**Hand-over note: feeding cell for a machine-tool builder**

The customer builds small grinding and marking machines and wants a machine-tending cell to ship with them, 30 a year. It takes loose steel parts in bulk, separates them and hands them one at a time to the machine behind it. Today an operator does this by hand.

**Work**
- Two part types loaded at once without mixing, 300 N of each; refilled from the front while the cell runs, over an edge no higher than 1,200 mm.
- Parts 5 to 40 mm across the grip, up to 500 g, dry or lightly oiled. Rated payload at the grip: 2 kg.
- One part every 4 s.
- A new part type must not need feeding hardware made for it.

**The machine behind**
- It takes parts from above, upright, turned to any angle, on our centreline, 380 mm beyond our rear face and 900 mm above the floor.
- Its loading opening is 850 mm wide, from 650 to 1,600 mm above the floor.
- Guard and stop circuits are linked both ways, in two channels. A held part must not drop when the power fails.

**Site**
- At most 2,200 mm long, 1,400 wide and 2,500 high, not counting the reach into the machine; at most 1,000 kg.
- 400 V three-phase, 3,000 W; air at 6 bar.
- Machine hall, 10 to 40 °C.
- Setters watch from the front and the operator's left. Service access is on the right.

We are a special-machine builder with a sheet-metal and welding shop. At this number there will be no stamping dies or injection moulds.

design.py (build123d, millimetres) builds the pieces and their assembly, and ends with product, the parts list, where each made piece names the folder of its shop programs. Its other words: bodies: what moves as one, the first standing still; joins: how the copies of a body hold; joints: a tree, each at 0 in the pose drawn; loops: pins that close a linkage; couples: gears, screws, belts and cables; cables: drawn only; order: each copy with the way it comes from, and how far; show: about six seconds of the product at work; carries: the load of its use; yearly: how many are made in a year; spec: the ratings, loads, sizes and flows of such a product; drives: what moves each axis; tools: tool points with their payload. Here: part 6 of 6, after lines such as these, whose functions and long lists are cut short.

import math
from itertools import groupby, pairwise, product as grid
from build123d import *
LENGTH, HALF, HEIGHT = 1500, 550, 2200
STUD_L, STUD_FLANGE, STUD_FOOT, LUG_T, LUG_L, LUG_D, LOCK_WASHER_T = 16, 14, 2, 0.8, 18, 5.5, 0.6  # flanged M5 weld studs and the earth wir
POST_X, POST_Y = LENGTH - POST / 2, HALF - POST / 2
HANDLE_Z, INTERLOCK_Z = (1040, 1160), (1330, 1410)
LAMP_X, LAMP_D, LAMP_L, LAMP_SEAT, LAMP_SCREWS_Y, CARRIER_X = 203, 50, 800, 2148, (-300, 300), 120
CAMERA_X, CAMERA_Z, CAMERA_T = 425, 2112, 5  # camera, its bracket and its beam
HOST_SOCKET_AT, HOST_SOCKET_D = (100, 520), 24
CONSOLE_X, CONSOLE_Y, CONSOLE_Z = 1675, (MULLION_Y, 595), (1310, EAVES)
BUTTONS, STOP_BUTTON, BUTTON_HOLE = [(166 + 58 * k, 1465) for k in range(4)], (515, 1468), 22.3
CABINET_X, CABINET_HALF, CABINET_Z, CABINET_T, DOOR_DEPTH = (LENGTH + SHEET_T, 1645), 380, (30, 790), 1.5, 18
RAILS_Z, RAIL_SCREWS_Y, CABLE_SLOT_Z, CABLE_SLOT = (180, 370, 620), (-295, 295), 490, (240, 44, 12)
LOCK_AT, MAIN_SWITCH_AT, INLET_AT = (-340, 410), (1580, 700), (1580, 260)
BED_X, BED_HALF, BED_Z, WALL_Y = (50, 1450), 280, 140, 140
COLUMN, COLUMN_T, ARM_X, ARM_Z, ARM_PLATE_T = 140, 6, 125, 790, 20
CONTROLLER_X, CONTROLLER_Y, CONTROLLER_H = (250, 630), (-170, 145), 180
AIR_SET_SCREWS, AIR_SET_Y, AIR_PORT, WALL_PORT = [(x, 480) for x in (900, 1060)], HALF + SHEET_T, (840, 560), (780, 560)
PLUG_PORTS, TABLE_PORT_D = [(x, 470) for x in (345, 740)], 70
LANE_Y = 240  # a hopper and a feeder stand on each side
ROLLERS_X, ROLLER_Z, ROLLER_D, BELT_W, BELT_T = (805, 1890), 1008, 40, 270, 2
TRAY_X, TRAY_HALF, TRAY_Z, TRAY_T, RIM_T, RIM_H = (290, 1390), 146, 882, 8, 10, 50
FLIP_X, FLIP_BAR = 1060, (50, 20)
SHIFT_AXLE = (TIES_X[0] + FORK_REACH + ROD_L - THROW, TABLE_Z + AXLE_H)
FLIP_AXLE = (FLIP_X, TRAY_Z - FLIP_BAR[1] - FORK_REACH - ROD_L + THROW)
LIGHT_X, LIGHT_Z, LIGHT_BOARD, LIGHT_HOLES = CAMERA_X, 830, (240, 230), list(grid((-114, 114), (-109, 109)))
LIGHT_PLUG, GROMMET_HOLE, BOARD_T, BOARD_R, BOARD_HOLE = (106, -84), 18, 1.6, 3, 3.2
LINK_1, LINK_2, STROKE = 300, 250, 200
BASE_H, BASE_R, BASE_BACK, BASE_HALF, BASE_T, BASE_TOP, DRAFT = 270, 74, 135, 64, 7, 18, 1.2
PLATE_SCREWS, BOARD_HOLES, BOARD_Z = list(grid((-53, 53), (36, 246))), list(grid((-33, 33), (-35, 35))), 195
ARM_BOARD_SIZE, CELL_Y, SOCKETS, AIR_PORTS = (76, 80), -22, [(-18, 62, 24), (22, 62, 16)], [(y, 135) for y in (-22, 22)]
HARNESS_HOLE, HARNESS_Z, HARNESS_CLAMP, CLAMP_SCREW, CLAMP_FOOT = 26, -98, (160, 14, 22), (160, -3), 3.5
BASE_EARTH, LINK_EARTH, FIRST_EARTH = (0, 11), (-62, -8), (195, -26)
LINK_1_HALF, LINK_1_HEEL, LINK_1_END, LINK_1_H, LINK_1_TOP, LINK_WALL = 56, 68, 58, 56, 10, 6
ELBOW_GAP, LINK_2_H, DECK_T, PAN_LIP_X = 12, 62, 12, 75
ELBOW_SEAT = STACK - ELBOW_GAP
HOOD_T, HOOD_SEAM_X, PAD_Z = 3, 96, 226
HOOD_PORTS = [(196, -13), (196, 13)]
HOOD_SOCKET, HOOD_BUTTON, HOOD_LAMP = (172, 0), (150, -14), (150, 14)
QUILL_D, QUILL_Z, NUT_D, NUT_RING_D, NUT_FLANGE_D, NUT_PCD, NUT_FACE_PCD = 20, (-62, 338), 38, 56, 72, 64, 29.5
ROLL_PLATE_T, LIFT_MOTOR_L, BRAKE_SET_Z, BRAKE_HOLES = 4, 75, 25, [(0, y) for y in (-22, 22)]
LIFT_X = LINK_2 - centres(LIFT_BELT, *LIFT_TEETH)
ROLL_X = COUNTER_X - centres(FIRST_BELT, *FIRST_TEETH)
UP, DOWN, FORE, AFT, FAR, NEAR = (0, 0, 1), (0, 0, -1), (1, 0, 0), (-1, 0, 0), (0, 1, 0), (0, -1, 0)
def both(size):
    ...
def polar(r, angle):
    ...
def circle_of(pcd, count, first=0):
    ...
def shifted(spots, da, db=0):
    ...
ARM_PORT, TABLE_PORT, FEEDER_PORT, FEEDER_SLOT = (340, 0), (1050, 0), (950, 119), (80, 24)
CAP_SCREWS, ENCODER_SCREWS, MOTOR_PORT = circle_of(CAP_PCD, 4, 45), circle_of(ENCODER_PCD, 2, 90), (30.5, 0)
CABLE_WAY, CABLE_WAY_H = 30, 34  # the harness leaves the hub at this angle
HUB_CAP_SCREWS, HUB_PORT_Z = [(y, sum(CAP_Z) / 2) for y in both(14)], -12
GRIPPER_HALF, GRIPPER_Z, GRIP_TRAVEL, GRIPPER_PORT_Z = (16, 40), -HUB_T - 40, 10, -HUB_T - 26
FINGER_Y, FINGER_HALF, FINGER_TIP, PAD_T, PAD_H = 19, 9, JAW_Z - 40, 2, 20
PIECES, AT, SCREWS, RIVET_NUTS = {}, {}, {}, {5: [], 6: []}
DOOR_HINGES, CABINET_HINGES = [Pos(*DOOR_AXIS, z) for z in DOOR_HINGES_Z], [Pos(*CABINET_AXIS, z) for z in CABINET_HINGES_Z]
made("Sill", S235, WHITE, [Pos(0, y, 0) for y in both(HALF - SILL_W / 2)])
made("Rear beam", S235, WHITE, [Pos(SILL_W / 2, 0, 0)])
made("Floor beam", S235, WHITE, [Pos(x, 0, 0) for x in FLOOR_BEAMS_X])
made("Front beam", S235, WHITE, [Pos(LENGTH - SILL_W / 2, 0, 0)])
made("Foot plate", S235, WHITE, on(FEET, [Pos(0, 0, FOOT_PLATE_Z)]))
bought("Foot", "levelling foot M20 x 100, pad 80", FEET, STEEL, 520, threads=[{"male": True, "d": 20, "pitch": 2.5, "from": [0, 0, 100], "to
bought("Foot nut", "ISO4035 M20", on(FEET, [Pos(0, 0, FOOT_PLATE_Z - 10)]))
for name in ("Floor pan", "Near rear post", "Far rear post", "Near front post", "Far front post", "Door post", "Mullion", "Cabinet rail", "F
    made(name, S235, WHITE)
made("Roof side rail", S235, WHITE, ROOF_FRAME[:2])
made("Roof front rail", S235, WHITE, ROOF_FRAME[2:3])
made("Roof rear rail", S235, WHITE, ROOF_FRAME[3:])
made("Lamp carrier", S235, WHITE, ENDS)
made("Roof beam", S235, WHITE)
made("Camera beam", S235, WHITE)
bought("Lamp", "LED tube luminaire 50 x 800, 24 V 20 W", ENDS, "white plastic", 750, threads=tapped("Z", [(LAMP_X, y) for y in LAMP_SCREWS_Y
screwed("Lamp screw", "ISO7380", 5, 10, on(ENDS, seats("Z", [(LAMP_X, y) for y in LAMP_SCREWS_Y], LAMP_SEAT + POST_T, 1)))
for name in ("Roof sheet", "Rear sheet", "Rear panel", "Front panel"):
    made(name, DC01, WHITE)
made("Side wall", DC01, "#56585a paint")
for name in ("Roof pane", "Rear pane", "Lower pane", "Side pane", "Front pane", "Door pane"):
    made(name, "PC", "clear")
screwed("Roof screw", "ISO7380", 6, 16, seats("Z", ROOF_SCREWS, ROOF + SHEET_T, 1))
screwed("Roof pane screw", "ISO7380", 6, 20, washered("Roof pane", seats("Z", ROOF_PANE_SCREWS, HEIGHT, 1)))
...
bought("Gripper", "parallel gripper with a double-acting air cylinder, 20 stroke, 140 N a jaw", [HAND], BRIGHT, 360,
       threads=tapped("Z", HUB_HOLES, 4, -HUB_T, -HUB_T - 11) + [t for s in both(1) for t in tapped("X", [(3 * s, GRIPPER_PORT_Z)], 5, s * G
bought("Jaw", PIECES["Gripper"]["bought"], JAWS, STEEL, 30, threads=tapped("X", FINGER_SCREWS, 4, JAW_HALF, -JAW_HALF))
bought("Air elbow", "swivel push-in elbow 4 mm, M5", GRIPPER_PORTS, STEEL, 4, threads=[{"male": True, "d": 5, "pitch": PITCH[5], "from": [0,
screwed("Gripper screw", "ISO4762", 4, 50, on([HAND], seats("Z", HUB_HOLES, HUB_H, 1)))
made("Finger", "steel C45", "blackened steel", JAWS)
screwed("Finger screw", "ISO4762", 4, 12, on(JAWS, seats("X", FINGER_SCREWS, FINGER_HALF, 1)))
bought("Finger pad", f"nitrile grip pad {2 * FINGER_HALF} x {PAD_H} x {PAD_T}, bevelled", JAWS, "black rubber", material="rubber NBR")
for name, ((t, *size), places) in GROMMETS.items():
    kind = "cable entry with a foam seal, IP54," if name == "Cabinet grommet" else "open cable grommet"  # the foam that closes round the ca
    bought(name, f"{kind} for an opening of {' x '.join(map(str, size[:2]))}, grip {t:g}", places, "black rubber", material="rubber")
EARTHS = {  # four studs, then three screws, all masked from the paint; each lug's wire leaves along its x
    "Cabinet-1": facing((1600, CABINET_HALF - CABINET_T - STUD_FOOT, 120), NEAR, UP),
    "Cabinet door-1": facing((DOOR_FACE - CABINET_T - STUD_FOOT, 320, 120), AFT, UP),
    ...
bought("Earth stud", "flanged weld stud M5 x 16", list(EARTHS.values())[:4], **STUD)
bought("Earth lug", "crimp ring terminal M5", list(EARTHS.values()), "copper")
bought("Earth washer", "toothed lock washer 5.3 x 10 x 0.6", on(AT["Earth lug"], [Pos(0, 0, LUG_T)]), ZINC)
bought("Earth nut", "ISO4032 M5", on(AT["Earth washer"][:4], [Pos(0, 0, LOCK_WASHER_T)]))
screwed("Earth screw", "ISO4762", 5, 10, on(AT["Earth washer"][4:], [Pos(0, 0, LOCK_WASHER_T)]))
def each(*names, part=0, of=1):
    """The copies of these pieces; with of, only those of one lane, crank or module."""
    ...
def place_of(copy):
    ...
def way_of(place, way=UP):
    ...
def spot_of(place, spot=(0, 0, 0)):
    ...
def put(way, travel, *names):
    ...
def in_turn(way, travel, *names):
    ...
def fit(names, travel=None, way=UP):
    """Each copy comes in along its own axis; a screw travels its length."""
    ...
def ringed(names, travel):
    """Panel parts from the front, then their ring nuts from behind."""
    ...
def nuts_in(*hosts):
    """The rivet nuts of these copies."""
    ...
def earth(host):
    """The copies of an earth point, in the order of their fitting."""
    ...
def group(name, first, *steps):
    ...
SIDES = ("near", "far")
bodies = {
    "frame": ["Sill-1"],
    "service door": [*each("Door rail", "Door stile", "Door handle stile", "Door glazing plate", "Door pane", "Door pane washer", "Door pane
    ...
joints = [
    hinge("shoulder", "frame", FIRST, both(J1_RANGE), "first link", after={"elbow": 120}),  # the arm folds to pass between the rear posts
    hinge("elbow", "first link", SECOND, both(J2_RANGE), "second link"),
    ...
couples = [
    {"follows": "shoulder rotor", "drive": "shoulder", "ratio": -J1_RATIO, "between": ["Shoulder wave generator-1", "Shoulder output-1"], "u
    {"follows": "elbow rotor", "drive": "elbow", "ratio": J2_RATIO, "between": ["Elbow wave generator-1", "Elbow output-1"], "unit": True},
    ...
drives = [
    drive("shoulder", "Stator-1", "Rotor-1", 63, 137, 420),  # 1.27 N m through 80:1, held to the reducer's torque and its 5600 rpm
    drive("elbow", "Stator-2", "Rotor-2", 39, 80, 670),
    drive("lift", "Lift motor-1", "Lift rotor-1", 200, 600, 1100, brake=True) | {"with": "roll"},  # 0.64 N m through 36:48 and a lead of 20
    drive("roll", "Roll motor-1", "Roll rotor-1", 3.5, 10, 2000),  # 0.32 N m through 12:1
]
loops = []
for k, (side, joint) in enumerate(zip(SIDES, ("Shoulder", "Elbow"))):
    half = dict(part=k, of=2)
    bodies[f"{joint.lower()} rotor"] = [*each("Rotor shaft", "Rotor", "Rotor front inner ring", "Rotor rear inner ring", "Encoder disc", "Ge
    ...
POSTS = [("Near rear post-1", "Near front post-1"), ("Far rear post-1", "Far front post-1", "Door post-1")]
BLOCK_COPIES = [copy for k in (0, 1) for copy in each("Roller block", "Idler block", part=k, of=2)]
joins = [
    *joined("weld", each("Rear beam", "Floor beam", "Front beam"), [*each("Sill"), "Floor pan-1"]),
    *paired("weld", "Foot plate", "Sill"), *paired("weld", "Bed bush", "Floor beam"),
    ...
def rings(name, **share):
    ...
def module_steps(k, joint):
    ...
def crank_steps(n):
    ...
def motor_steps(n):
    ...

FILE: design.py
def feeder_steps(k):
    one = lambda *names: each(*names, part=k, of=2)
    shift, flip = (lambda *names, n=n: each(*names, part=2 * k + n, of=4) for n in (0, 1))
    return [
        *crank_steps(2 * k), *crank_steps(2 * k + 1),
        *group(f"rim {k}", one("Long rim"), put(UP, 55, *one("Short rim"))),
        *group(f"shaker {k}", f"@crank {2 * k}", motor_steps(2 * k), put(AFT, 25, *shift("Fork")), fit(shift("Wrist pin"), 28, DOWN)),
        *group(f"flip bar {k}", one("Flip bar"), put(DOWN, 10, *flip("Fork")), fit(one("Flip fork screw"))),
        *group(f"pivot bar {k}", one("Pivot bar"), fit(one("Pivot pin"), 22)),
        *group(f"tray {k}", one("Tray plate"), fit(one("Window insert"), 6), put(UP, 10, f"@rim {k}"), put(DOWN, 10, *one("Tray sleeve")), fit(one("Tray washer"), 3), fit(one("Tray screw")),
               put(DOWN, 10, f"@pivot bar {k}", f"@flip bar {k}"), fit(one("Pivot bar screw", "Flip bar screw")), put(UP, 60, *one("Tray window")), fit(one("Tray window screw"))),
        *group(f"light {k}", one("Light tray"), fit(one("Light tray clinch nut"), 3), put(DOWN, 12, *one("Backlight standoff")), put(UP, 6, *one("Light grommet")),
               put(UP, 5, *one("Backlight board")), fit(one("Backlight screw"))),
        *(step for n, cheek in enumerate(("Cheek", "Far cheek")) for step in group(f"{SIDES[n]} cheek {k}", one(cheek), fit(each("Pivot bush", part=2 * k + n, of=4), 12))),
        *group(f"carriage {k}", f"@near cheek {k}", put(FAR, 15, *one("Tie"), f"@light {k}", f"@tray {k}"), put(FAR, 15, f"@far cheek {k}"), fit(one("Tie screw", "Light tray screw")),
               fit(one("Guide bushing"), 10, FAR), fit(one("Bushing screw")), put(AFT, 100, *one("Guide shaft")),
               put(DOWN, 160, f"@crank {2 * k + 1}"), fit(flip("Bracket screw")), motor_steps(2 * k + 1), fit(flip("Wrist pin"), 165, DOWN))]


def hopper_steps(k):
    one = lambda *names: each(*names, part=k, of=2)
    ends = [(n, FAR if n % 2 else NEAR) for n in range(4 * k, 4 * k + 4)]
    return [
        *(step for n, side in enumerate(SIDES) for step in group(f"{side} skirt {k}", one(f"{side.title()} skirt"), fit(each("Skirt clinch nut", part=2 * k + n, of=4), 3))),
        *group(f"cover {k}", one("Hopper cover"), fit(one("Cover clinch nut"), 3)),
        *(step for n, way in ends for step in group(f"block {n}", BLOCK_COPIES[n], put(NEAR if way == FAR else FAR, 12, *rings("Roller", part=n, of=8)))),
        *group(f"conveyor {k}", one("Drive roller", "Idler roller", "Slider bed"), fit(one("Slider boss"), 5),
               *(put(way, 80, f"@block {n}") for n, way in ends),  # a sleeve presses on the inner ring, through the block's bore
               [{"put": one("Hopper belt"), "in_place": "threaded"}], put(UP, 60, *one("Jack screw")), put(AFT, 20, *one("Jack lug"))),
        *group(f"hopper {k}", one("Near hopper side", "Far hopper side"), put(FORE, 40, *one("Hopper end")), put(DOWN, 140, *one("Hopper apron")),
               put(AFT, 1170, *one("Hopper floor")), put(AFT, 1150, f"@conveyor {k}"),
               in_turn(AFT, 1135, f"@near skirt {k}", f"@far skirt {k}"),
               fit(one("Skirt lock washer", "Block lock washer"), 3), fit(one("Skirt screw", "Block screw")),
               put(FAR, 60, *one("Gearmotor", "Gearmotor hub")), fit(one("Gearmotor washer"), 5), fit(one("Gearmotor screw"), 62), fit(one("Hub pin"), 26), fit(one("Upright"), 10, FAR),
               put(UP, 50, f"@cover {k}"), fit(one("Drive block screw", "Upright screw")), fit(one("Flap", "Flap strip"), 10, FORE), fit(one("Flap screw")))]


def lane_steps(k):
    one, shift = (lambda *names: each(*names, part=k, of=2)), (lambda *names: each(*names, part=2 * k, of=4))
    return [*put(UP, 10, *one("Guide stand")), *fit(one("Stand screw")), *put(UP, 10, f"@shaker {k}"),
            {"put": shift("Bracket screw"), "path": [[0, 0, -130], [0, both(300)[k], 0]]}, *put(UP, 100, f"@carriage {k}"), *fit(one("Shift fork screw", "Shaft screw"))]


def frame_steps(name, plate, way, first=()):
    stiles = each(f"{name} stile") + (each("Door handle stile") if name == "Door" else [])
    return group(name.lower(), plate, first, put(way, 45, *each(f"{name} rail")), put(way, 45, *stiles))


HOOD_PARTS = each("Hood air port", "User socket", "Brake button", "Power lamp")
order = [
    # the cage, welded and coated as one
    {"put": each("Sill")}, *put(UP, 100, *each("Rear beam", "Floor beam", "Front beam")), *put(UP, 80, *each("Foot plate")), *put(UP, 25, *each("Bed bush")), *put(UP, 10, "Floor pan-1"),
    *put(UP, 20, *POSTS[0], *POSTS[1]), *put(FORE, 60, "Front rail-1"), *put(AFT, 60, "Lintel-1"), *put(UP, 20, "Mullion-1"),
    *put(UP, 20, *each("Roof side rail")), *put(UP, 110, *each("Roof front rail", "Roof rear rail")), *put(UP, 60, *each("Lamp carrier")), *put(UP, 25, "Roof beam-1"), *put(UP, 60, "Camera beam-1"),
    *put(FAR, 20, *each("Hinge pin", of=2)), *fit(earth("Floor pan-1"), 20), *fit(nuts_in(*POSTS[0], *POSTS[1], *each("Mullion", "Lintel", "Front beam", "Roof side rail", "Roof front rail", "Roof rear rail", "Camera beam")), 15),
    *put(DOWN, 15, *each("Foot nut")), *put(DOWN, 80, *each("Foot")), {"put": each("Lamp"), "path": [[0, 0, -150], [0, -1000, 0]]}, *fit(each("Lamp screw")),
    *group("rear panel", "Rear panel-1", ringed(each("Host socket"), 14)), *put(AFT, 50, "@rear panel"), *fit(each("Rear panel screw")),
    # the table, with feeders and hoppers on it, slides in from the front
    *feeder_steps(0), *feeder_steps(1), *hopper_steps(0), *hopper_steps(1),
    *group("table", "Bed plate-1", put(UP, 10, "Column-1"), put(UP, 10, *each("Table wall")), put(UP, 550, *each("Short bulkhead", "Bulkhead")), put(UP, 290, *each("Gusset")),
           [{"put": ["Table top-1"], "path": [[5, 0, 0], [0, 0, 200]]}], put(UP, 10, "Arm plate-1"), put(UP, 16, *each("Arm dowel")),
           fit(earth("Table wall-2"), 20), fit(each("Table grommet", "Bulkhead grommet", "Feeder grommet", "Wall grommet"), 9),
           lane_steps(0), lane_steps(1), in_turn(UP, 300, "@hopper 0", "@hopper 1"), fit(each("Upright foot screw")), put(FAR, 460, "Controller-1"), fit(each("Controller screw")),
           put(NEAR, 110, "Controller cover-1"), fit(each("Controller cover lock washer"), 3), fit(each("Controller cover screw"))),
    *put(FORE, 1480, "@table"), *fit(each("Bed screw")),
    # the arm; its three endless belts are laid round the quill and pulleys beforehand, and slipped on slack where they stand as "wound"
    *module_steps(0, "Shoulder"), *module_steps(1, "Elbow"),
    *group("counter journal", "Countershaft-1", put(DOWN, 62, *rings("Counter", part=1, of=2))),
    *group("countershaft", "Cartridge-1", put(UP, 62, "@counter journal"), put(DOWN, 40, *rings("Counter", of=2)),
           put(DOWN, 35, "Counter shim-1"), fit(each("Counter key"), 5, FORE)),
    *group("roll drive", "Roll motor plate-1", put(UP, 35, "Roll motor-1", "Roll rotor-1"), fit(each("Roll motor screw")), put(DOWN, 22, "Roll pinion-1"), fit(each("Roll pinion set screw"))),
    *group("lift drive", each("Lift motor", "Lift rotor"), put(DOWN, 28, "Lift pinion-1"), fit(each("Lift pinion set screw")), put(UP, 30, "Brake-1", "Brake disc-1"), fit(each("Brake screw", "Brake set screw"))),
    *group("quill", each("Quill", "Screw nut", "Screw nut ring"), put(DOWN, 155, "Lift pulley-1"), fit(each("Pulley screw", of=2))),
    *group("hood", "Hood-1", put(DOWN, 10, *each("Hood insert")), ringed(HOOD_PARTS, 12)),
    *group("links", "Second link-1", put(UP, 62, *each("Elbow stop")), put(DOWN, 32, "Stop buffer-2"), put(DOWN, 140, "@Elbow drive"), fit(each("Reducer screw", part=1, of=2)), fit(earth("Second link-1"), 12),
           put(UP, 35, "Spline nut-1", "Spline nut ring-1"), fit(each("Spline ring screw")), put(DOWN, 35, "Roll pulley-1"), fit(each("Pulley screw", part=1, of=2)),
           put(UP, 60, "@countershaft"), fit(each("Countershaft washer"), 3), fit(each("Cartridge screw")),
           in_turn(DOWN, 50, "Counter pulley-1", "Counter pinion-1"), fit(each("Counter pinion set screw")),
           put(UP, 30, "@roll drive"), fit(each("Motor plate screw")), [{"put": each("First belt", "Second belt"), "in_place": "wound"}],
           put(UP, 10, *each("Bridge spacer")), put(UP, 10, "Bridge-1"), put(UP, 165, "@quill"), fit(each("Screw ring screw")),
           fit(each("Bridge screw")),  # tightened once the quill, run through its stroke, has centred the screw nut over the spline nut
           put(UP, 32, "@lift drive"), fit(each("Lift motor screw")), [{"put": ["Lift belt-1"], "in_place": "wound"}], put(UP, 280, "@hood"), fit(each("Hood screw")),
           put(DOWN, 65, "Belt pan-1"), fit(each("Pan lock washer"), 3), fit(each("Pan screw")), in_turn(DOWN, 75, "Lower buffer-1", "Collar-1"), in_turn(UP, 14, "Upper buffer-1", "Collar-2"), fit(each("Collar set screw"))),
    *group("first link", "First link-1", put(DOWN, 27, "Link stop-1"), put(UP, 22, "Link stop-2"), put(DOWN, 48, "Harness clamp-1"), fit(each("Harness clamp screw")), fit(earth("First link-1"), 40)),
    *group("both links", "@links", put(DOWN, 40, "@first link"), fit(each("Elbow screw"))),
    *group("connector plate", "Connector plate-1", put(FORE, 12, *each("Board standoff")), put(AFT, 5, "Arm board-1"), fit(each("Board screw")), ringed(each("Power socket", "Signal socket", "Base air port"), 14)),
    *(step for k, side in enumerate(SIDES) for step in group(f"{side} finger", f"Finger-{k + 1}", fit([f"Finger pad-{k + 1}"], 8, NEAR))),
    *group("hub", "Gripper hub-1", put(DOWN, 8, *each("Hub dowel", "Hub diamond pin"))),
    *group("gripper", each("Gripper", "Jaw"), *(put(way_of(JAWS[k], DOWN), 15, f"@{side} finger") for k, side in enumerate(SIDES)), fit(each("Finger screw")), fit(each("Air elbow"), 5),
           put(UP, 6, "@hub"), fit(each("Gripper screw"))),
    *group("arm", "Arm base-1", put(UP, 20, *each("Base stop")), put(UP, 30, "Stop buffer-1"), fit(earth("Arm base-1"), 12), put(UP, 110, "@Shoulder drive"),
           fit(each("Reducer screw", of=2)), put(UP, 35, "@both links"), fit(each("Shoulder screw")), put(AFT, 75, "Belly plate-1"), fit(each("Belly lock washer"), 3), fit(each("Belly screw")),
           put(UP, 5, "Shoulder cap-1"), fit(each("Shoulder cap screw")), put(FORE, 20, "@connector plate"), fit(each("Connector plate lock washer"), 3), fit(each("Connector plate screw")),
           put(DOWN, 20, "@gripper"), fit(each("Hub cap"), 10, FORE), fit(each("Hub cap screw"))),
    {"put": ["@arm"], "path": [[0, 0, 15], [-400, 0, 0]]},
    *({"put": [screw], "path": [[0, 0, 35], [0, math.copysign(60, place_of(screw).position.Y), 0], [-300, 0, 0]]} for screw in each("Arm screw")),
    # front: panel, cabinet, window and console
    *group("front panel", "Cabinet rail-1", fit(nuts_in("Cabinet rail-1"), 15), put(FORE, 10, "Front panel-1")), *put(FORE, 490, "@front panel"), *fit(each("Front panel screw")),
    *group("mounting plate", "Mounting plate-1", fit(each("Rail clinch nut"), 3), put(FORE, 5, *each("Device rail")), fit(each("Rail lock washer"), 3), fit(each("Rail screw")), put(FORE, 10, *each(*DEVICES))),
    *group("cabinet", "Cabinet-1", fit(earth("Cabinet-1")[:1], 18), put(FORE, 10, "Cabinet frame-1"), put(FAR, 10, *each("Hinge pin", part=1, of=2)), put(FORE, 150, *each("Plate spacer")), put(FORE, 150, "@mounting plate"),
           ringed(each("Main switch", "Inlet gland"), 52), put(NEAR, 32, "Main switch block-1"), fit(earth("Cabinet-1")[1:], 18)),
    *put(FORE, 10, "@cabinet"), *fit(each("Cabinet screw")), *fit(each("Cabinet grommet"), 18),
    *group("cabinet door", "Cabinet door-1", put(AFT, 35, *each("Door lug")), put(AFT, 20, "Cabinet frame-2"), put(FAR, 10, *each("Hinge socket", part=1, of=2)), put(AFT, 20, "Door gasket-1"),
           put(FORE, 25, "Lock-1", "Lock insert-1"), in_turn(AFT, 25, "Lock nut-1", "Lock cam-1"),
           fit(each("Cam screw")), fit(earth("Cabinet door-1"), 18)),
    {"put": ["@cabinet door"], "turn": {"at": spot_of(CABINET_HINGES[0]), "axis": list(UP), "angle": 90}, "path": [[0, 0, 32], [0, 60, 0]]},
    *frame_steps("Front window", "Front glazing plate-1", FORE, put(FORE, 10, *each("Window sleeve"))),
    *put(FORE, 10, "@front window"), *fit(each("Front window screw")), *fit(nuts_in("Front glazing plate-1"), 15), *put(FORE, 45, "Front pane-1"),
    *fit(each("Front pane washer"), 3), *fit(each("Front pane screw")),
    *group("panel", "Panel plate-1", put(AFT, 12, "Touch panel-1"), fit(each("Screen screw")), ringed(each("Button"), 52), put(FORE, 52, "Stop button-1", "Stop knob-1"), put(AFT, 52, "Stop button nut-1")),
    *group("shelf", "Shelf tray-1", fit(each("Shelf clinch nut"), 3), put(NEAR, 5, "Near shelf arm-1"), put(FAR, 5, "Far shelf arm-1"), fit(each("Shelf screw")), fit(each("Shelf handle"), 5, FORE), fit(each("Shelf handle lock washer"), 3), fit(each("Shelf handle screw"))),
    *group("console", "Console shell-1", fit(each("Panel clinch nut", "Console clinch nut"), 3), put(AFT, 10, "Console back-1"), fit(nuts_in("Console back-1"), 15), fit(each("Console grommet"), 7),
           put(FORE, 55, "@panel"), fit(each("Panel screw")), put(FORE, 10, "@shelf"), fit(each("Shelf arm screw"))),
    *put(FORE, 50, *each("Console sleeve")), *put(FORE, 10, "@console"), *fit(each("Console screw")),
    # camera, walls, door and roof
    *put(UP, 100, "Camera bracket-1"), *fit(each("Camera bracket screw")), *put(AFT, 65, "Camera-1"), *put(DOWN, 35, "Ring light-1"), *fit(each("Camera screw"), 60),
    *put(AFT, 10, "Rear sheet-1", "Rear pane-1"), *fit(each("Rear pane washer"), 3), *fit(each("Rear screw", "Rear pane screw")),
    *group("side wall", "Side wall-1", fit(each("Air set clinch nut"), 3), fit(each("Air grommet"), 6), put(FAR, 10, "Air set-1"), fit(each("Air set screw"))),
    *put(FAR, 15, "@side wall"), *fit(each("Side wall screw")),
    *frame_steps("Door", "Door glazing plate-1", FAR),
    *group("service door", "@door", put(AFT, 10, *each("Hinge socket", of=2)), fit(each("Actuator stud"), 5), put(NEAR, 18, "Interlock actuator-1"), fit(each("Actuator nut"), 8),
           fit(nuts_in("Door glazing plate-1", "Door handle stile-1"), 15), put(FAR, 45, "Door pane-1", "Door handle-1"), fit(each("Door pane washer"), 3), fit(each("Door pane screw", "Handle screw"))),
    {"put": ["@service door"], "path": [[0, 0, 32], [0, 40, 0]]}, *put(AFT, 30, "Interlock-1"), *fit(each("Interlock screw")),
    *frame_steps("Side window", "Side glazing plate-1", NEAR, put(FAR, 5, "Pane ledge-1")), *put(NEAR, 10, "@side window"), *fit(nuts_in("Side glazing plate-1"), 15), *put(NEAR, 45, "Side pane-1"),
    *fit(each("Side pane washer", "Side window washer"), 3), *fit(each("Side pane screw", "Side window screw", "Window end screw")),
    *put(NEAR, 10, "Lower pane-1"), *fit(each("Lower pane washer"), 3), *fit(each("Lower pane screw")),
    *put(UP, 5, "Roof sheet-1", "Roof pane-1"), *fit(each("Roof pane washer"), 3), *fit(each("Roof screw", "Roof pane screw")),
]


# ---------------------------------------------------------------- cables and tubes
def route(d, colour, *corners):
    """A cable through corners (body, point), bent round each; a bare point lies on the frame."""
    stops = [(c[0], Vector(*c[1])) if len(c) == 2 else ("frame", Vector(*c)) for c in corners]
    legs = [b - a for (_, a), (_, b) in pairwise(stops)]
    mark = lambda body, at, leg: [body, [round(v, 1) for v in at], [round(v, 3) for v in leg.normalized()]]
    through = [mark(*stops[0], legs[0])]
    for k, ((body, at), (into, out)) in enumerate(zip(stops[1:], pairwise(legs))):
        room = min(into.length * (0.9 if k == 0 else 0.48), out.length * (0.9 if k == len(legs) - 2 else 0.48))
        back = min(4 * d * math.tan(math.radians(into.get_angle(out)) / 2), room)
        through += [mark(body, at - into.normalized() * back, into), mark(body, at + out.normalized() * back, out)] if back > 0.5 else [mark(body, at, out)]
    return {"d": d, "finish": f"{colour} plastic", "through": [*through, mark(*stops[-1], legs[-1])]}


def terminal(name, side, dy=0, k=0, x=1550):
    """A point on the upper (1) or lower (-1) terminals of a unit in the cabinet."""
    _, row, ys, (_, high, _), *_ = DEVICES[name]
    return x, ys[k] + dy, RAILS_Z[row] + side * high / 2


def link(d, colour, start, end, z):
    """From one terminal to another, by a run at the height z."""
    return route(d, colour, start, (*start[:2], z), (*end[:2], z), end)


def outgoing(d, colour, start, z, *corners):
    """From a terminal through the slot in the cabinet's back."""
    return route(d, colour, *(corner for corner, _ in groupby([start, (*start[:2], z), (corners[0][0], start[1], z), *corners])))


def to_controller(d, colour, start, z, dx, dz):
    """From the cabinet along the table's tunnel, and through its far wall to a plug on the controller."""
    x, level, plug = FRONT_PORT[0] + dx, FRONT_PORT[1] + dz, BED_Z + 80 + 3 * dz
    return outgoing(d, colour, start, z, (x + 60, start[1] / 2, level), (x, start[1] / 2, level), (x, 200 + dx, level), (x, 200 + dx, plug), (560 + 3 * dx, 200 + dx, plug), (560 + 3 * dx, PLUG_FACE, plug))


def to_arm(d, dx, socket, reach):
    """From a plug on the controller back into the tunnel, and up to a socket on the arm's base."""
    x, plug, (y, z, _) = REAR_PORT[0] + dx, BED_Z + 120, socket
    corners = [(x, PLUG_FACE, plug), (x, 215, plug), (x, 215, REAR_PORT[1]), (x, -y, REAR_PORT[1]), (x, -y, ARM_Z + z)]
    return route(d, "black", *corners, spot_of(BASE, (PLATE_FACE - reach, y, z)))


def daisy_chain(colour, start, z):
    """From a unit's lower terminals to the last feeder drive, and on from drive to drive."""
    top = lambda k, dy: terminal("Feeder drive", 1, dy, k, x=start[0])
    return [link(4, colour, start, top(3, 9), z), *(link(4, colour, top(k, -9), top(k - 1, 9), 458) for k in (3, 2, 1))]


def in_base(*points):
    return [("frame", spot_of(BASE, p)) for p in points]


def in_link_2(*points):
    return [("second link", spot_of(SECOND, p)) for p in points]

def in_link_1(*points):
    return [("first link", spot_of(FIRST, p)) for p in points]


def through_shoulder(lane, start):
    """From the base through the hollow joint, and past the clamp in the first link."""
    (x, y), (way_x, way_y), (clamp_x, clamp_y, clamp_z) = lane, polar(56, CABLE_WAY), HARNESS_CLAMP
    level = clamp_z - x
    return [*in_base(*start, (x, y, start[-1][2]), (x, y, BASE_H - 90)),
            *in_link_1((x, y, 2), (x, y, level), (way_x - y / 2, way_y + y, level), *((clamp_x + dx, clamp_y + y, level) for dx in both(30)))]


def through_elbow(lane, *ends):
    x, y = lane
    return [*in_link_1((LINK_1 + x, y, HARNESS_CLAMP[2] + x), (LINK_1 + x, y, LINK_1_H)), *in_link_2((x, y, ELBOW_SEAT + 90), (x, y, ends[0][2]), *ends)]


def harness(colour, lane, start, *ends):
    return route(4, colour, *through_shoulder(lane, start), *through_elbow(lane, *ends))


def coil(x, y, side):
    """Corners of an air tube's spiral, which stands on its port on the hood and leaves upward."""
    turn = [(x, y + side * COIL_D), (x + COIL_D, y + side * COIL_D), (x + COIL_D, y), (x, y)]
    return [(*spot, COIL_Z + COIL_PITCH * k / len(turn)) for k, spot in enumerate([(x, y), *turn * COIL_TURNS])]


def lug(host, beyond=0):
    """Where the earth wire enters its lug, or a point further out along it."""
    return spot_of(EARTHS[host], (LUG_L + beyond, 0, LUG_D / 2))


LANES_IN_TUBE, SOCKET_X, BOARD_X = [(0, 0), *circle_of(11, 8)], PLATE_FACE + 12, PLATE_FACE + 11.6
LOW, HIGH, RISER_X, LEADS = 480, 500, 1428, (("red", -2), ("black", 2))
PLUG_FACE, (REAR_PORT, FRONT_PORT), HOSE_Z, LOOP_AT, LOOP_R = CONTROLLER_Y[1], PLUG_PORTS, 360, (FLIP_X + 4, 845), 50
COIL_D, COIL_Z, COIL_PITCH, COIL_TURNS = 32, PAD_Z + 40, 12, 2  # the air tubes over the hood are heat-set spirals, which give with the quill's stroke
# Rails: 400 V, 16 A from the inlet through main switch and breaker. Behind the two contactors: 230 V, 7 A to the amplifiers of the arm's controller (J1 and J2 400 W, J3 200 W, J4 100 W,
#   through the power socket; 9 A peak on 12 A poles), and the drive supply's 48 V, 20 A to four feeder drives (10 A, 30 A peak, one cable with encoder pairs to each motor).
#   Ahead of the contactors: 230 V to the controller's logic, and the control supply's 24 V, 20 A through the fuse block to PLC, safety relay, the feeder drives' logic (12 W), touch panel (40 W),
#   camera and ring light (14 W), lamps (40 W) and backlights (27 W). The belt drive (2 x 2 A) takes its 24 V through the safety relay.
# The PLC runs the feeder drives in phase over one EtherCAT line; their safe torque off and their 24 V are looped from drive to drive likewise.
# The controller feeds the arm board 24 V through the signal socket. The board gives the J3 brake its output with a freewheel diode, takes the release button and lights the lamp.
#   It makes 5 V, 1 A for the four encoders (0.6 A), joins their RS-485 bus to the controller's pair, and backs them up from a 3.6 V, 2.6 Ah cell (a year without power).
#   One five-core cable goes to J1's encoder, one to J3's, J4's and J2's in turn, whose plug ends the bus. The button's and the lamp's cores run in the brake's cable
# The stop button, the door's interlock, and the guard and the stop of the machine that is loaded (through the host socket) go in two channels each to the safety relay; without the host's plug
#   nothing starts. The relay has the controller brake the arm (stop category 1), and after 0.5 s drops both contactors, the belt drive and every safe torque off. The J3 brake closes by its
#   spring, and the amplifiers short the motors' windings. The PLC's handshake with the host uses the same socket.
# Two link relays, one on the interlock's outputs and one on the stop button's second pair of contacts, tell the host of these in two channels each. They reset themselves, and don't follow the host's stop.
#   Each way, guard and stop share one feed a channel: 2 feeds and 4 returns, so both ways take 12 of the socket's 19 poles and leave 7 to the handshake.
# Earth: from the inlet to the terminal strip, and from there one wire each to cabinet, cabinet door, cage, table and arm base; one more runs from the power socket to the first link, and on to the second.
# The arm's harness is torsion cable for 360 degrees a metre; it twists over 480 mm at the shoulder and 440 at the elbow.
# Air, 6 bar: air set, two tubes to the base, through the arm to the hood, and down the quill to the gripper. The valve stays where it is when the power fails, so the grip holds.
cables = [
    route(10, "grey", (INLET_AT[0], 540, INLET_AT[1]), (INLET_AT[0], 290, INLET_AT[1]), (INLET_AT[0], 290, MAIN_SWITCH_AT[1]), (INLET_AT[0], CABINET_HALF - 60, MAIN_SWITCH_AT[1])),
    link(7, "black", (INLET_AT[0], 345, MAIN_SWITCH_AT[1] - 24), terminal("Breaker", 1, -10), 280),
    link(7, "black", terminal("Breaker", -1), terminal("Contactor", -1), 100),
    link(7, "black", terminal("Contactor", 1, 12), terminal("Contactor", 1, 12, 1), 252),
    link(6, "black", terminal("Contactor", -1, 0, 1), terminal("Terminal strip", -1, 100, x=1535), 100),
    route(6, "black", terminal("Breaker", 1, 15), terminal("Control supply", -1, 10)),
    link(6, "black", terminal("Terminal strip", 1, 118, x=1535), terminal("Drive supply", -1, 30, x=1535), 275),
    *(link(5, "red", terminal("Drive supply", -1, -40 + 8 * k, x=1562 + 8 * k), terminal("Feeder drive", -1, 0, k, x=1562 + 8 * k), 270) for k in range(4)),
    link(6, "black", terminal("Breaker", -1, 15, x=1535), terminal("Terminal strip", -1, 85, x=1535), 88),
    route(5, "blue", terminal("Control supply", 1), terminal("Fuse block", -1)),
    link(5, "blue", terminal("Fuse block", 1), terminal("Safety relay", 1, 12), 710),
    link(5, "blue", terminal("Fuse block", 1, 12, x=1535), terminal("PLC", 1, 60, x=1535), 720),
    link(5, "blue", terminal("Safety relay", 1, x=1565), terminal("Belt drive", 1, -15, x=1565), 720),
    route(4, "green", (INLET_AT[0], CABINET_HALF, INLET_AT[1] - 4), (INLET_AT[0], 300, INLET_AT[1] - 4), (INLET_AT[0], 300, 110), (1562, 300, 110), (1562, 40, 110), (1562, 40, 128), terminal("Terminal strip", -1, 115, x=1540)),
    route(4, "green", terminal("Terminal strip", -1, 70), (1550, -5, 80), (1600, 345, 80), (1600, 345, 175), lug("Cabinet-1", 37), lug("Cabinet-1")),
    route(4, "green", terminal("Terminal strip", -1, 60), (1550, -15, 70), (1628, 200, 70), (1628, 200, 230), *(("cabinet door", lug("Cabinet door-1", beyond)) for beyond in (90, 0))),
    outgoing(4, "green", terminal("Terminal strip", 1, 42), CABLE_SLOT_Z, (1400, -33, 170), (1400, 320, 170), lug("Floor pan-1", 22), lug("Floor pan-1")),
    outgoing(4, "green", terminal("Terminal strip", 1, 47), CABLE_SLOT_Z, lug("Table wall-2", 70), lug("Table wall-2")),
    outgoing(4, "green", terminal("Terminal strip", 1, 52), CABLE_SLOT_Z, (322, -16, 600), (322, -16, ARM_Z + BASE_EARTH[1]), lug("Arm base-1", 30), lug("Arm base-1")),
    to_controller(6, "grey", terminal("Terminal strip", 1, 97.5), CABLE_SLOT_Z, -10, -10),
    link(4, "blue", terminal("Safety relay", 1, -12), terminal("PLC", 1, 40), 700),
    link(4, "blue", terminal("PLC", 1, -40), terminal("Belt drive", 1), 700),
    # above, the link relays' 24 V; below, their cores of the interlock's, the stop button's and the host's cables
    *(link(4, colour, terminal("Safety relay", side, 18 - 8 * k, x=1540), terminal("Link relay", side, 0, k, x=1540), RAILS_Z[2] + side * (65 + 8 * k))
      for side, colour in ((1, "blue"), (-1, "yellow")) for k in (0, 1)),
    *(route(4, "blue", terminal("Safety relay", -1, 10 * k, x=1584), (1584, 110 + 10 * k, 535), (1584, 72 + 8 * k, 470), (1584, 72 + 8 * k, 280), (1570, y, 245), (1570, y, 223)) for k, y in enumerate((72, 130))),
    to_controller(8, "grey", terminal("Contactor", 1, 8, 1, x=1565), LOW, 10, -10),
    to_controller(6, "#008080", terminal("PLC", -1, 58), HIGH, -10, 10),
    to_controller(5, "yellow", terminal("Safety relay", -1, -10), HIGH, 10, 10),
    *daisy_chain("#008080", terminal("PLC", -1, 68, x=1558), 468),
    *daisy_chain("yellow", terminal("Safety relay", -1, -14, x=1572), 468),
    *daisy_chain("blue", terminal("Fuse block", -1, -14, x=1578), 468),
    *(outgoing(5, colour, start, CABLE_SLOT_Z, (1330, HOST_SOCKET_AT[0] + dy, HOST_SOCKET_AT[1]), (12, HOST_SOCKET_AT[0] + dy, HOST_SOCKET_AT[1]))
      for colour, start, dy in (("yellow", terminal("Safety relay", -1, -14, x=1540), 3), ("grey", terminal("PLC", -1, 46), -3))),
    outgoing(5, "yellow", terminal("Safety relay", -1, -18), LOW - 6, (RISER_X - 10, 92, 600), (RISER_X - 10, 58, 660), (RISER_X - 10, 58, 1270), (RISER_X - 10, 480, 1270), (687, 480, 1270), (687, POST_Y, 1270), (687, POST_Y, INTERLOCK_Z[0] - 12)),
    outgoing(5, "yellow", terminal("Safety relay", -1, -2), HIGH, (RISER_X, 108, 600), (RISER_X, 50, 660), (RISER_X, 50, 1402), (RISER_X, 306, 1402), (1560, 306, 1402), (1560, *STOP_BUTTON), (PANEL_FACE - 50, *STOP_BUTTON)),
    outgoing(7, "#008080", terminal("PLC", -1, 28), HIGH, (RISER_X, 38, 1416), (RISER_X, 294, 1416), (1580, 294, 1416), (1580, 294, 1650), (CONSOLE_X - 45, 294, 1650)),
    outgoing(4, "black", terminal("PLC", -1, 34), HIGH, (RISER_X, 44, 1421), (RISER_X, 305, 1421), (1590, 305, 1421), (1590, 305, 1670), (CONSOLE_X - 45, 305, 1670)),
    *(route(2, colour, (CONSOLE_X - 45, y + dy, 1590), (1605, y + dy, 1590), (1605, y + dy, z), (PANEL_FACE - 50, y + dy, z)) for y, z in BUTTONS for colour, dy in LEADS),
    outgoing(4, "black", terminal("PLC", -1, 21), HIGH, (RISER_X, 31, 2068), (1200, 77, 2068), (1100, 77, 2136), (CAMERA_X - 10, 77, 2136), (CAMERA_X - 10, 30, 2136)),
    outgoing(6, "#008080", terminal("PLC", -1, 14), HIGH, (RISER_X, 24, 2060), (1200, 70, 2060), (1100, 70, 2126), (CAMERA_X, 70, 2126), (CAMERA_X, 30, 2126)),
    route(3, "black", (CAMERA_X + 12, 30, 2130), (CAMERA_X + 12, 60, 2130), (CAMERA_X + 12, 60, 2103), (CAMERA_X + 12, 43.4, 2103)),
    *(outgoing(4, "white", terminal("PLC", -1, -6 * k), HIGH, (RISER_X, 10 - 6 * k, 2040 - 8 * k), (RISER_X, 450 + 12 * k, 2040 - 8 * k), (x, 450 + 12 * k, 2040 - 8 * k), (x, 450 + 12 * k, 2120), (x, LAMP_L / 2, 2120))
      for k, x in enumerate((LENGTH - LAMP_X, LAMP_X))),
    outgoing(5, "grey", terminal("Belt drive", -1, 12), HIGH, (TABLE_PORT[0] + 100, -93, HIGH), (TABLE_PORT[0], -12, 540), (TABLE_PORT[0], -12, 780), (ROLLERS_X[0], -12, 780), (ROLLERS_X[0], -57.5, 810), (ROLLERS_X[0], -57.5, ROLLER_Z - 130)),
    outgoing(5, "grey", terminal("Belt drive", -1, 24), HIGH, (900, -81, HIGH), (788, 0, 556), (788, 470, 556), (ROLLERS_X[0], 470, 790), (ROLLERS_X[0], 422.5, 830), (ROLLERS_X[0], 422.5, ROLLER_Z - 130)),
    outgoing(4, "grey", terminal("PLC", -1, -30), HIGH, (850, -20, HIGH), (780, 30, 549), (780, 200, 549), (AIR_PORT[0], 300, 549), (AIR_PORT[0], AIR_SET_Y + 38, 549),
             (925, AIR_SET_Y + 38, 549), (925, AIR_SET_Y + 38, 502)),
    route(8, "blue", (1200, AIR_SET_Y + 25, 480), (AIR_SET_SCREWS[1][0] - 15, AIR_SET_Y + 25, 480)),
    to_arm(10, 8, SOCKETS[0], 56),
    to_arm(7, -6, SOCKETS[1], 44),
    route(4, "black", *in_base((SOCKET_X, -24, 56), (MOTOR_PORT[0], -24, 56), (MOTOR_PORT[0], 0, 120), (*MOTOR_PORT, BASE_H - 48))),
    route(4, "grey", *in_base((SOCKET_X, 22, 62), (-85, 22, 62), (-85, -17, BOARD_Z + 31), (BOARD_X, -17, BOARD_Z + 31))),
    route(3, "#008080", *in_base((SOCKET_X, 25, 66), (-92, 25, 66), (-92, -24, BOARD_Z + 31), (BOARD_X, -24, BOARD_Z + 31))),
    route(3, "grey", *in_base((BOARD_X, 12, BOARD_Z - 1), (-60, 12, BOARD_Z - 1), (-45, 0, BASE_H - 79), (-26, 0, BASE_H - 79))),
    harness("black", LANES_IN_TUBE[4], [(SOCKET_X, -18, 70)], (MOTOR_PORT[0], 0, 150), (*MOTOR_PORT, ELBOW_SEAT + 48)),
    harness("black", LANES_IN_TUBE[1], [(SOCKET_X, -12, 62)], (ROLL_X, 0, 180), (ROLL_X, 0, LINK_2_H + ROLL_PLATE_T + 85)),
    harness("black", LANES_IN_TUBE[6], [(SOCKET_X, -18, 54)], (118, -30, 165), (118, -12, 140), (LIFT_X - 30, -12, 140)),
    harness("grey", LANES_IN_TUBE[0], [(BOARD_X, 6, BOARD_Z + 31), (-75, 6, BOARD_Z + 31), (-75, 6, 110)], (100, 8, 190), (LIFT_X - 26, 0, 188)),
    harness("grey", LANES_IN_TUBE[2], [(BOARD_X, 24, BOARD_Z - 1), (-100, 24, BOARD_Z - 1), (-100, 24, 100)], (118, 30, 170), (118, 10, 164), (LIFT_X - 25, 10, 164)),
    route(4, "green", *through_shoulder(LANES_IN_TUBE[8], [(SOCKET_X, -24, 66)]), *in_link_1((255, -8, 28), (255, FIRST_EARTH[1], 30)), *(("first link", lug("First link-1", beyond)) for beyond in (15, 0))),
    route(4, "green", *(("first link", lug("First link-1", beyond)) for beyond in (0, 45)),
          *through_elbow(LANES_IN_TUBE[8], (LINK_EARTH[0], 28, 156), (LINK_EARTH[0], 28, LINK_2_H + LUG_D / 2), (LINK_EARTH[0], LINK_EARTH[1] + LUG_L, LINK_2_H + LUG_D / 2))),
    route(3, "grey", *in_link_2((LIFT_X - 24, -12, 166), (ROLL_X + 30, -8, 166), (ROLL_X + 30, -8, 141), (ROLL_X + 15, -8, 141))),
    route(3, "grey", *in_link_2((ROLL_X - 15, 8, 141), (45, 14, 141), (45, 14, 114), (22, 14, 114))),
    harness("grey", LANES_IN_TUBE[7], [(SOCKET_X, 18, 58)], (110, 0, 204), (*HOOD_SOCKET, 204), (*HOOD_SOCKET, PAD_Z - 10)),
    *(route(1.5, colour, *in_link_2((LIFT_X - 14, y + dy, 195), (LIFT_X - 14, y + dy, 202), (x, y + dy, 207), (x, y + dy, PAD_Z - 10))) for x, y in (HOOD_BUTTON, HOOD_LAMP) for colour, dy in LEADS),
]
for k, side in enumerate(both(1)):
    lane, port, carriage = side * LANE_Y, side * FEEDER_PORT[1], f"{SIDES[k]} carriage"
    (shift_x, shift_z), (flip_x, flip_z), outside = SHIFT_AXLE, FLIP_AXLE, lane - TRAY_HALF - 8
    service_loop = [(x, outside, z) for x, z in shifted([polar(LOOP_R, angle) for angle in range(200, -70, -40)], *LOOP_AT)]  # with it the flip motor draws out through the cheek
    for n, (x, z, colour, body, ends) in enumerate((
            (940, shift_z, "orange", "frame", [(940, lane + 95, shift_z), (shift_x + 30, lane + 95, shift_z)]),
            (975, flip_z, "#e4e4e0", carriage, [(975, lane - 95, flip_z), (flip_x - 37, lane - 95, flip_z), (flip_x - 37, outside, flip_z), *service_loop, (flip_x + 16, outside, flip_z + 22)]))):
        cables.append(outgoing(6, colour, terminal("Feeder drive", 1, 0, 2 * k + n), LOW, (x + 150, DEVICES["Feeder drive"][2][2 * k + n], LOW), (x, port, 560), (x, port, z), *((body, p) for p in ends)))
    cables.append(outgoing(4, "white", terminal("PLC", -1, -45 - 8 * k), HIGH, (1080, -35 - 8 * k, HIGH), (920, port, 600), (920, port, 790),
                           *((carriage, p) for p in ((920, lane - 80, 790), (LIGHT_X + LIGHT_PLUG[0], lane + LIGHT_PLUG[1], 790), (LIGHT_X + LIGHT_PLUG[0], lane + LIGHT_PLUG[1], LIGHT_Z + 8)))))
    (port_y, port_z), (hood_x, hood_y), x, y, z = AIR_PORTS[k], HOOD_PORTS[k], 940 + 10 * k, AIR_SET_Y + 25, 562 + 8 * k
    cables += [
        route(4, "blue", (x, y, 502), (x, y, z), (AIR_PORT[0], y, z), (AIR_PORT[0], 300, z), (776, 200, z), (776, -8 * side, z), (330, -3 * side, z), (330, -3 * side, ARM_Z + port_z),
              (300, -port_y, ARM_Z + port_z), spot_of(BASE, (PLATE_FACE - 16, port_y, port_z))),
        harness("blue", LANES_IN_TUBE[5 - 2 * k], [(PLATE_FACE + 9, port_y, port_z)], (110, 34 * side, 180), (hood_x, 30 * side, 180), (hood_x, hood_y, 192), (hood_x, hood_y, PAD_Z - 9)),
        route(4, "blue", *in_link_2((hood_x, hood_y, PAD_Z + 20), *coil(hood_x, hood_y, side), (hood_x, hood_y, HOSE_Z), (LINK_2, 3 * side, HOSE_Z)), ("quill", spot_of(QUILL, (0, 3 * side, QUILL_Z[1] - 4))),
              *(("quill", spot_of(HAND, (x, 3 * side, z))) for x, z in ((0, HUB_PORT_Z), (side * (GRIPPER_HALF[0] + 8), HUB_PORT_Z), (side * (GRIPPER_HALF[0] + 8), GRIPPER_PORT_Z + 14))))]


def shaking(turns):
    return {f"{side} {motion}": 360 * turns for side in SIDES for motion in ("shift", "flip")}


def jaws(travel):
    return {f"{side} jaw": -travel for side in SIDES}

product = {
    "name": "FX-Load A bulk-part feeding cell",
    "yearly": 30,
    "pieces": PIECES, "bodies": bodies, "joins": joins, "joints": joints, "loops": loops, "couples": couples, "drives": drives, "order": order, "cables": cables,
    "tools": [{"on": "Gripper hub-1", "at": spot_of(HAND, (0, 0, FINGER_TIP + PAD_H / 2)), "payload_kg": 2}],
    "carries": [{"on": [f"Slider bed-{k + 1}"], "newtons": 300} for k in (0, 1)] + [{"on": ["Shelf tray-1"], "newtons": 50}],
    "show": [
        {"move": {"near belt": -360, "far belt": -360, "elbow": 120, **shaking(3)}, "seconds": 1.2},  # the belts refill the trays, which shake the parts apart
        {"move": {"shoulder": 115, "elbow": 110, **shaking(6)}, "seconds": 1},
        {"move": {"elbow": 80, "roll": 90}, "seconds": 0.5},
        {"move": {"lift": -95}, "seconds": 0.4},
        {"move": jaws(GRIP_TRAVEL), "seconds": 0.2},  # pick
        {"move": {"lift": 0}, "seconds": 0.4},
        {"move": {"elbow": 120}, "seconds": 0.4},
        {"move": {"shoulder": 0, "roll": -90}, "seconds": 0.9},
        {"move": {"elbow": 0}, "seconds": 0.5},
        {"move": {"lift": -STROKE}, "seconds": 0.5},
        {"move": jaws(0), "seconds": 0.2},  # place in the machine behind the cell
        {"move": {"lift": 0, "roll": 0}, "seconds": 0.5},
    ],
    "spec": {"grams": 850000, "size": [None, None, HEIGHT], "volts": 400, "watts": 3000},
}
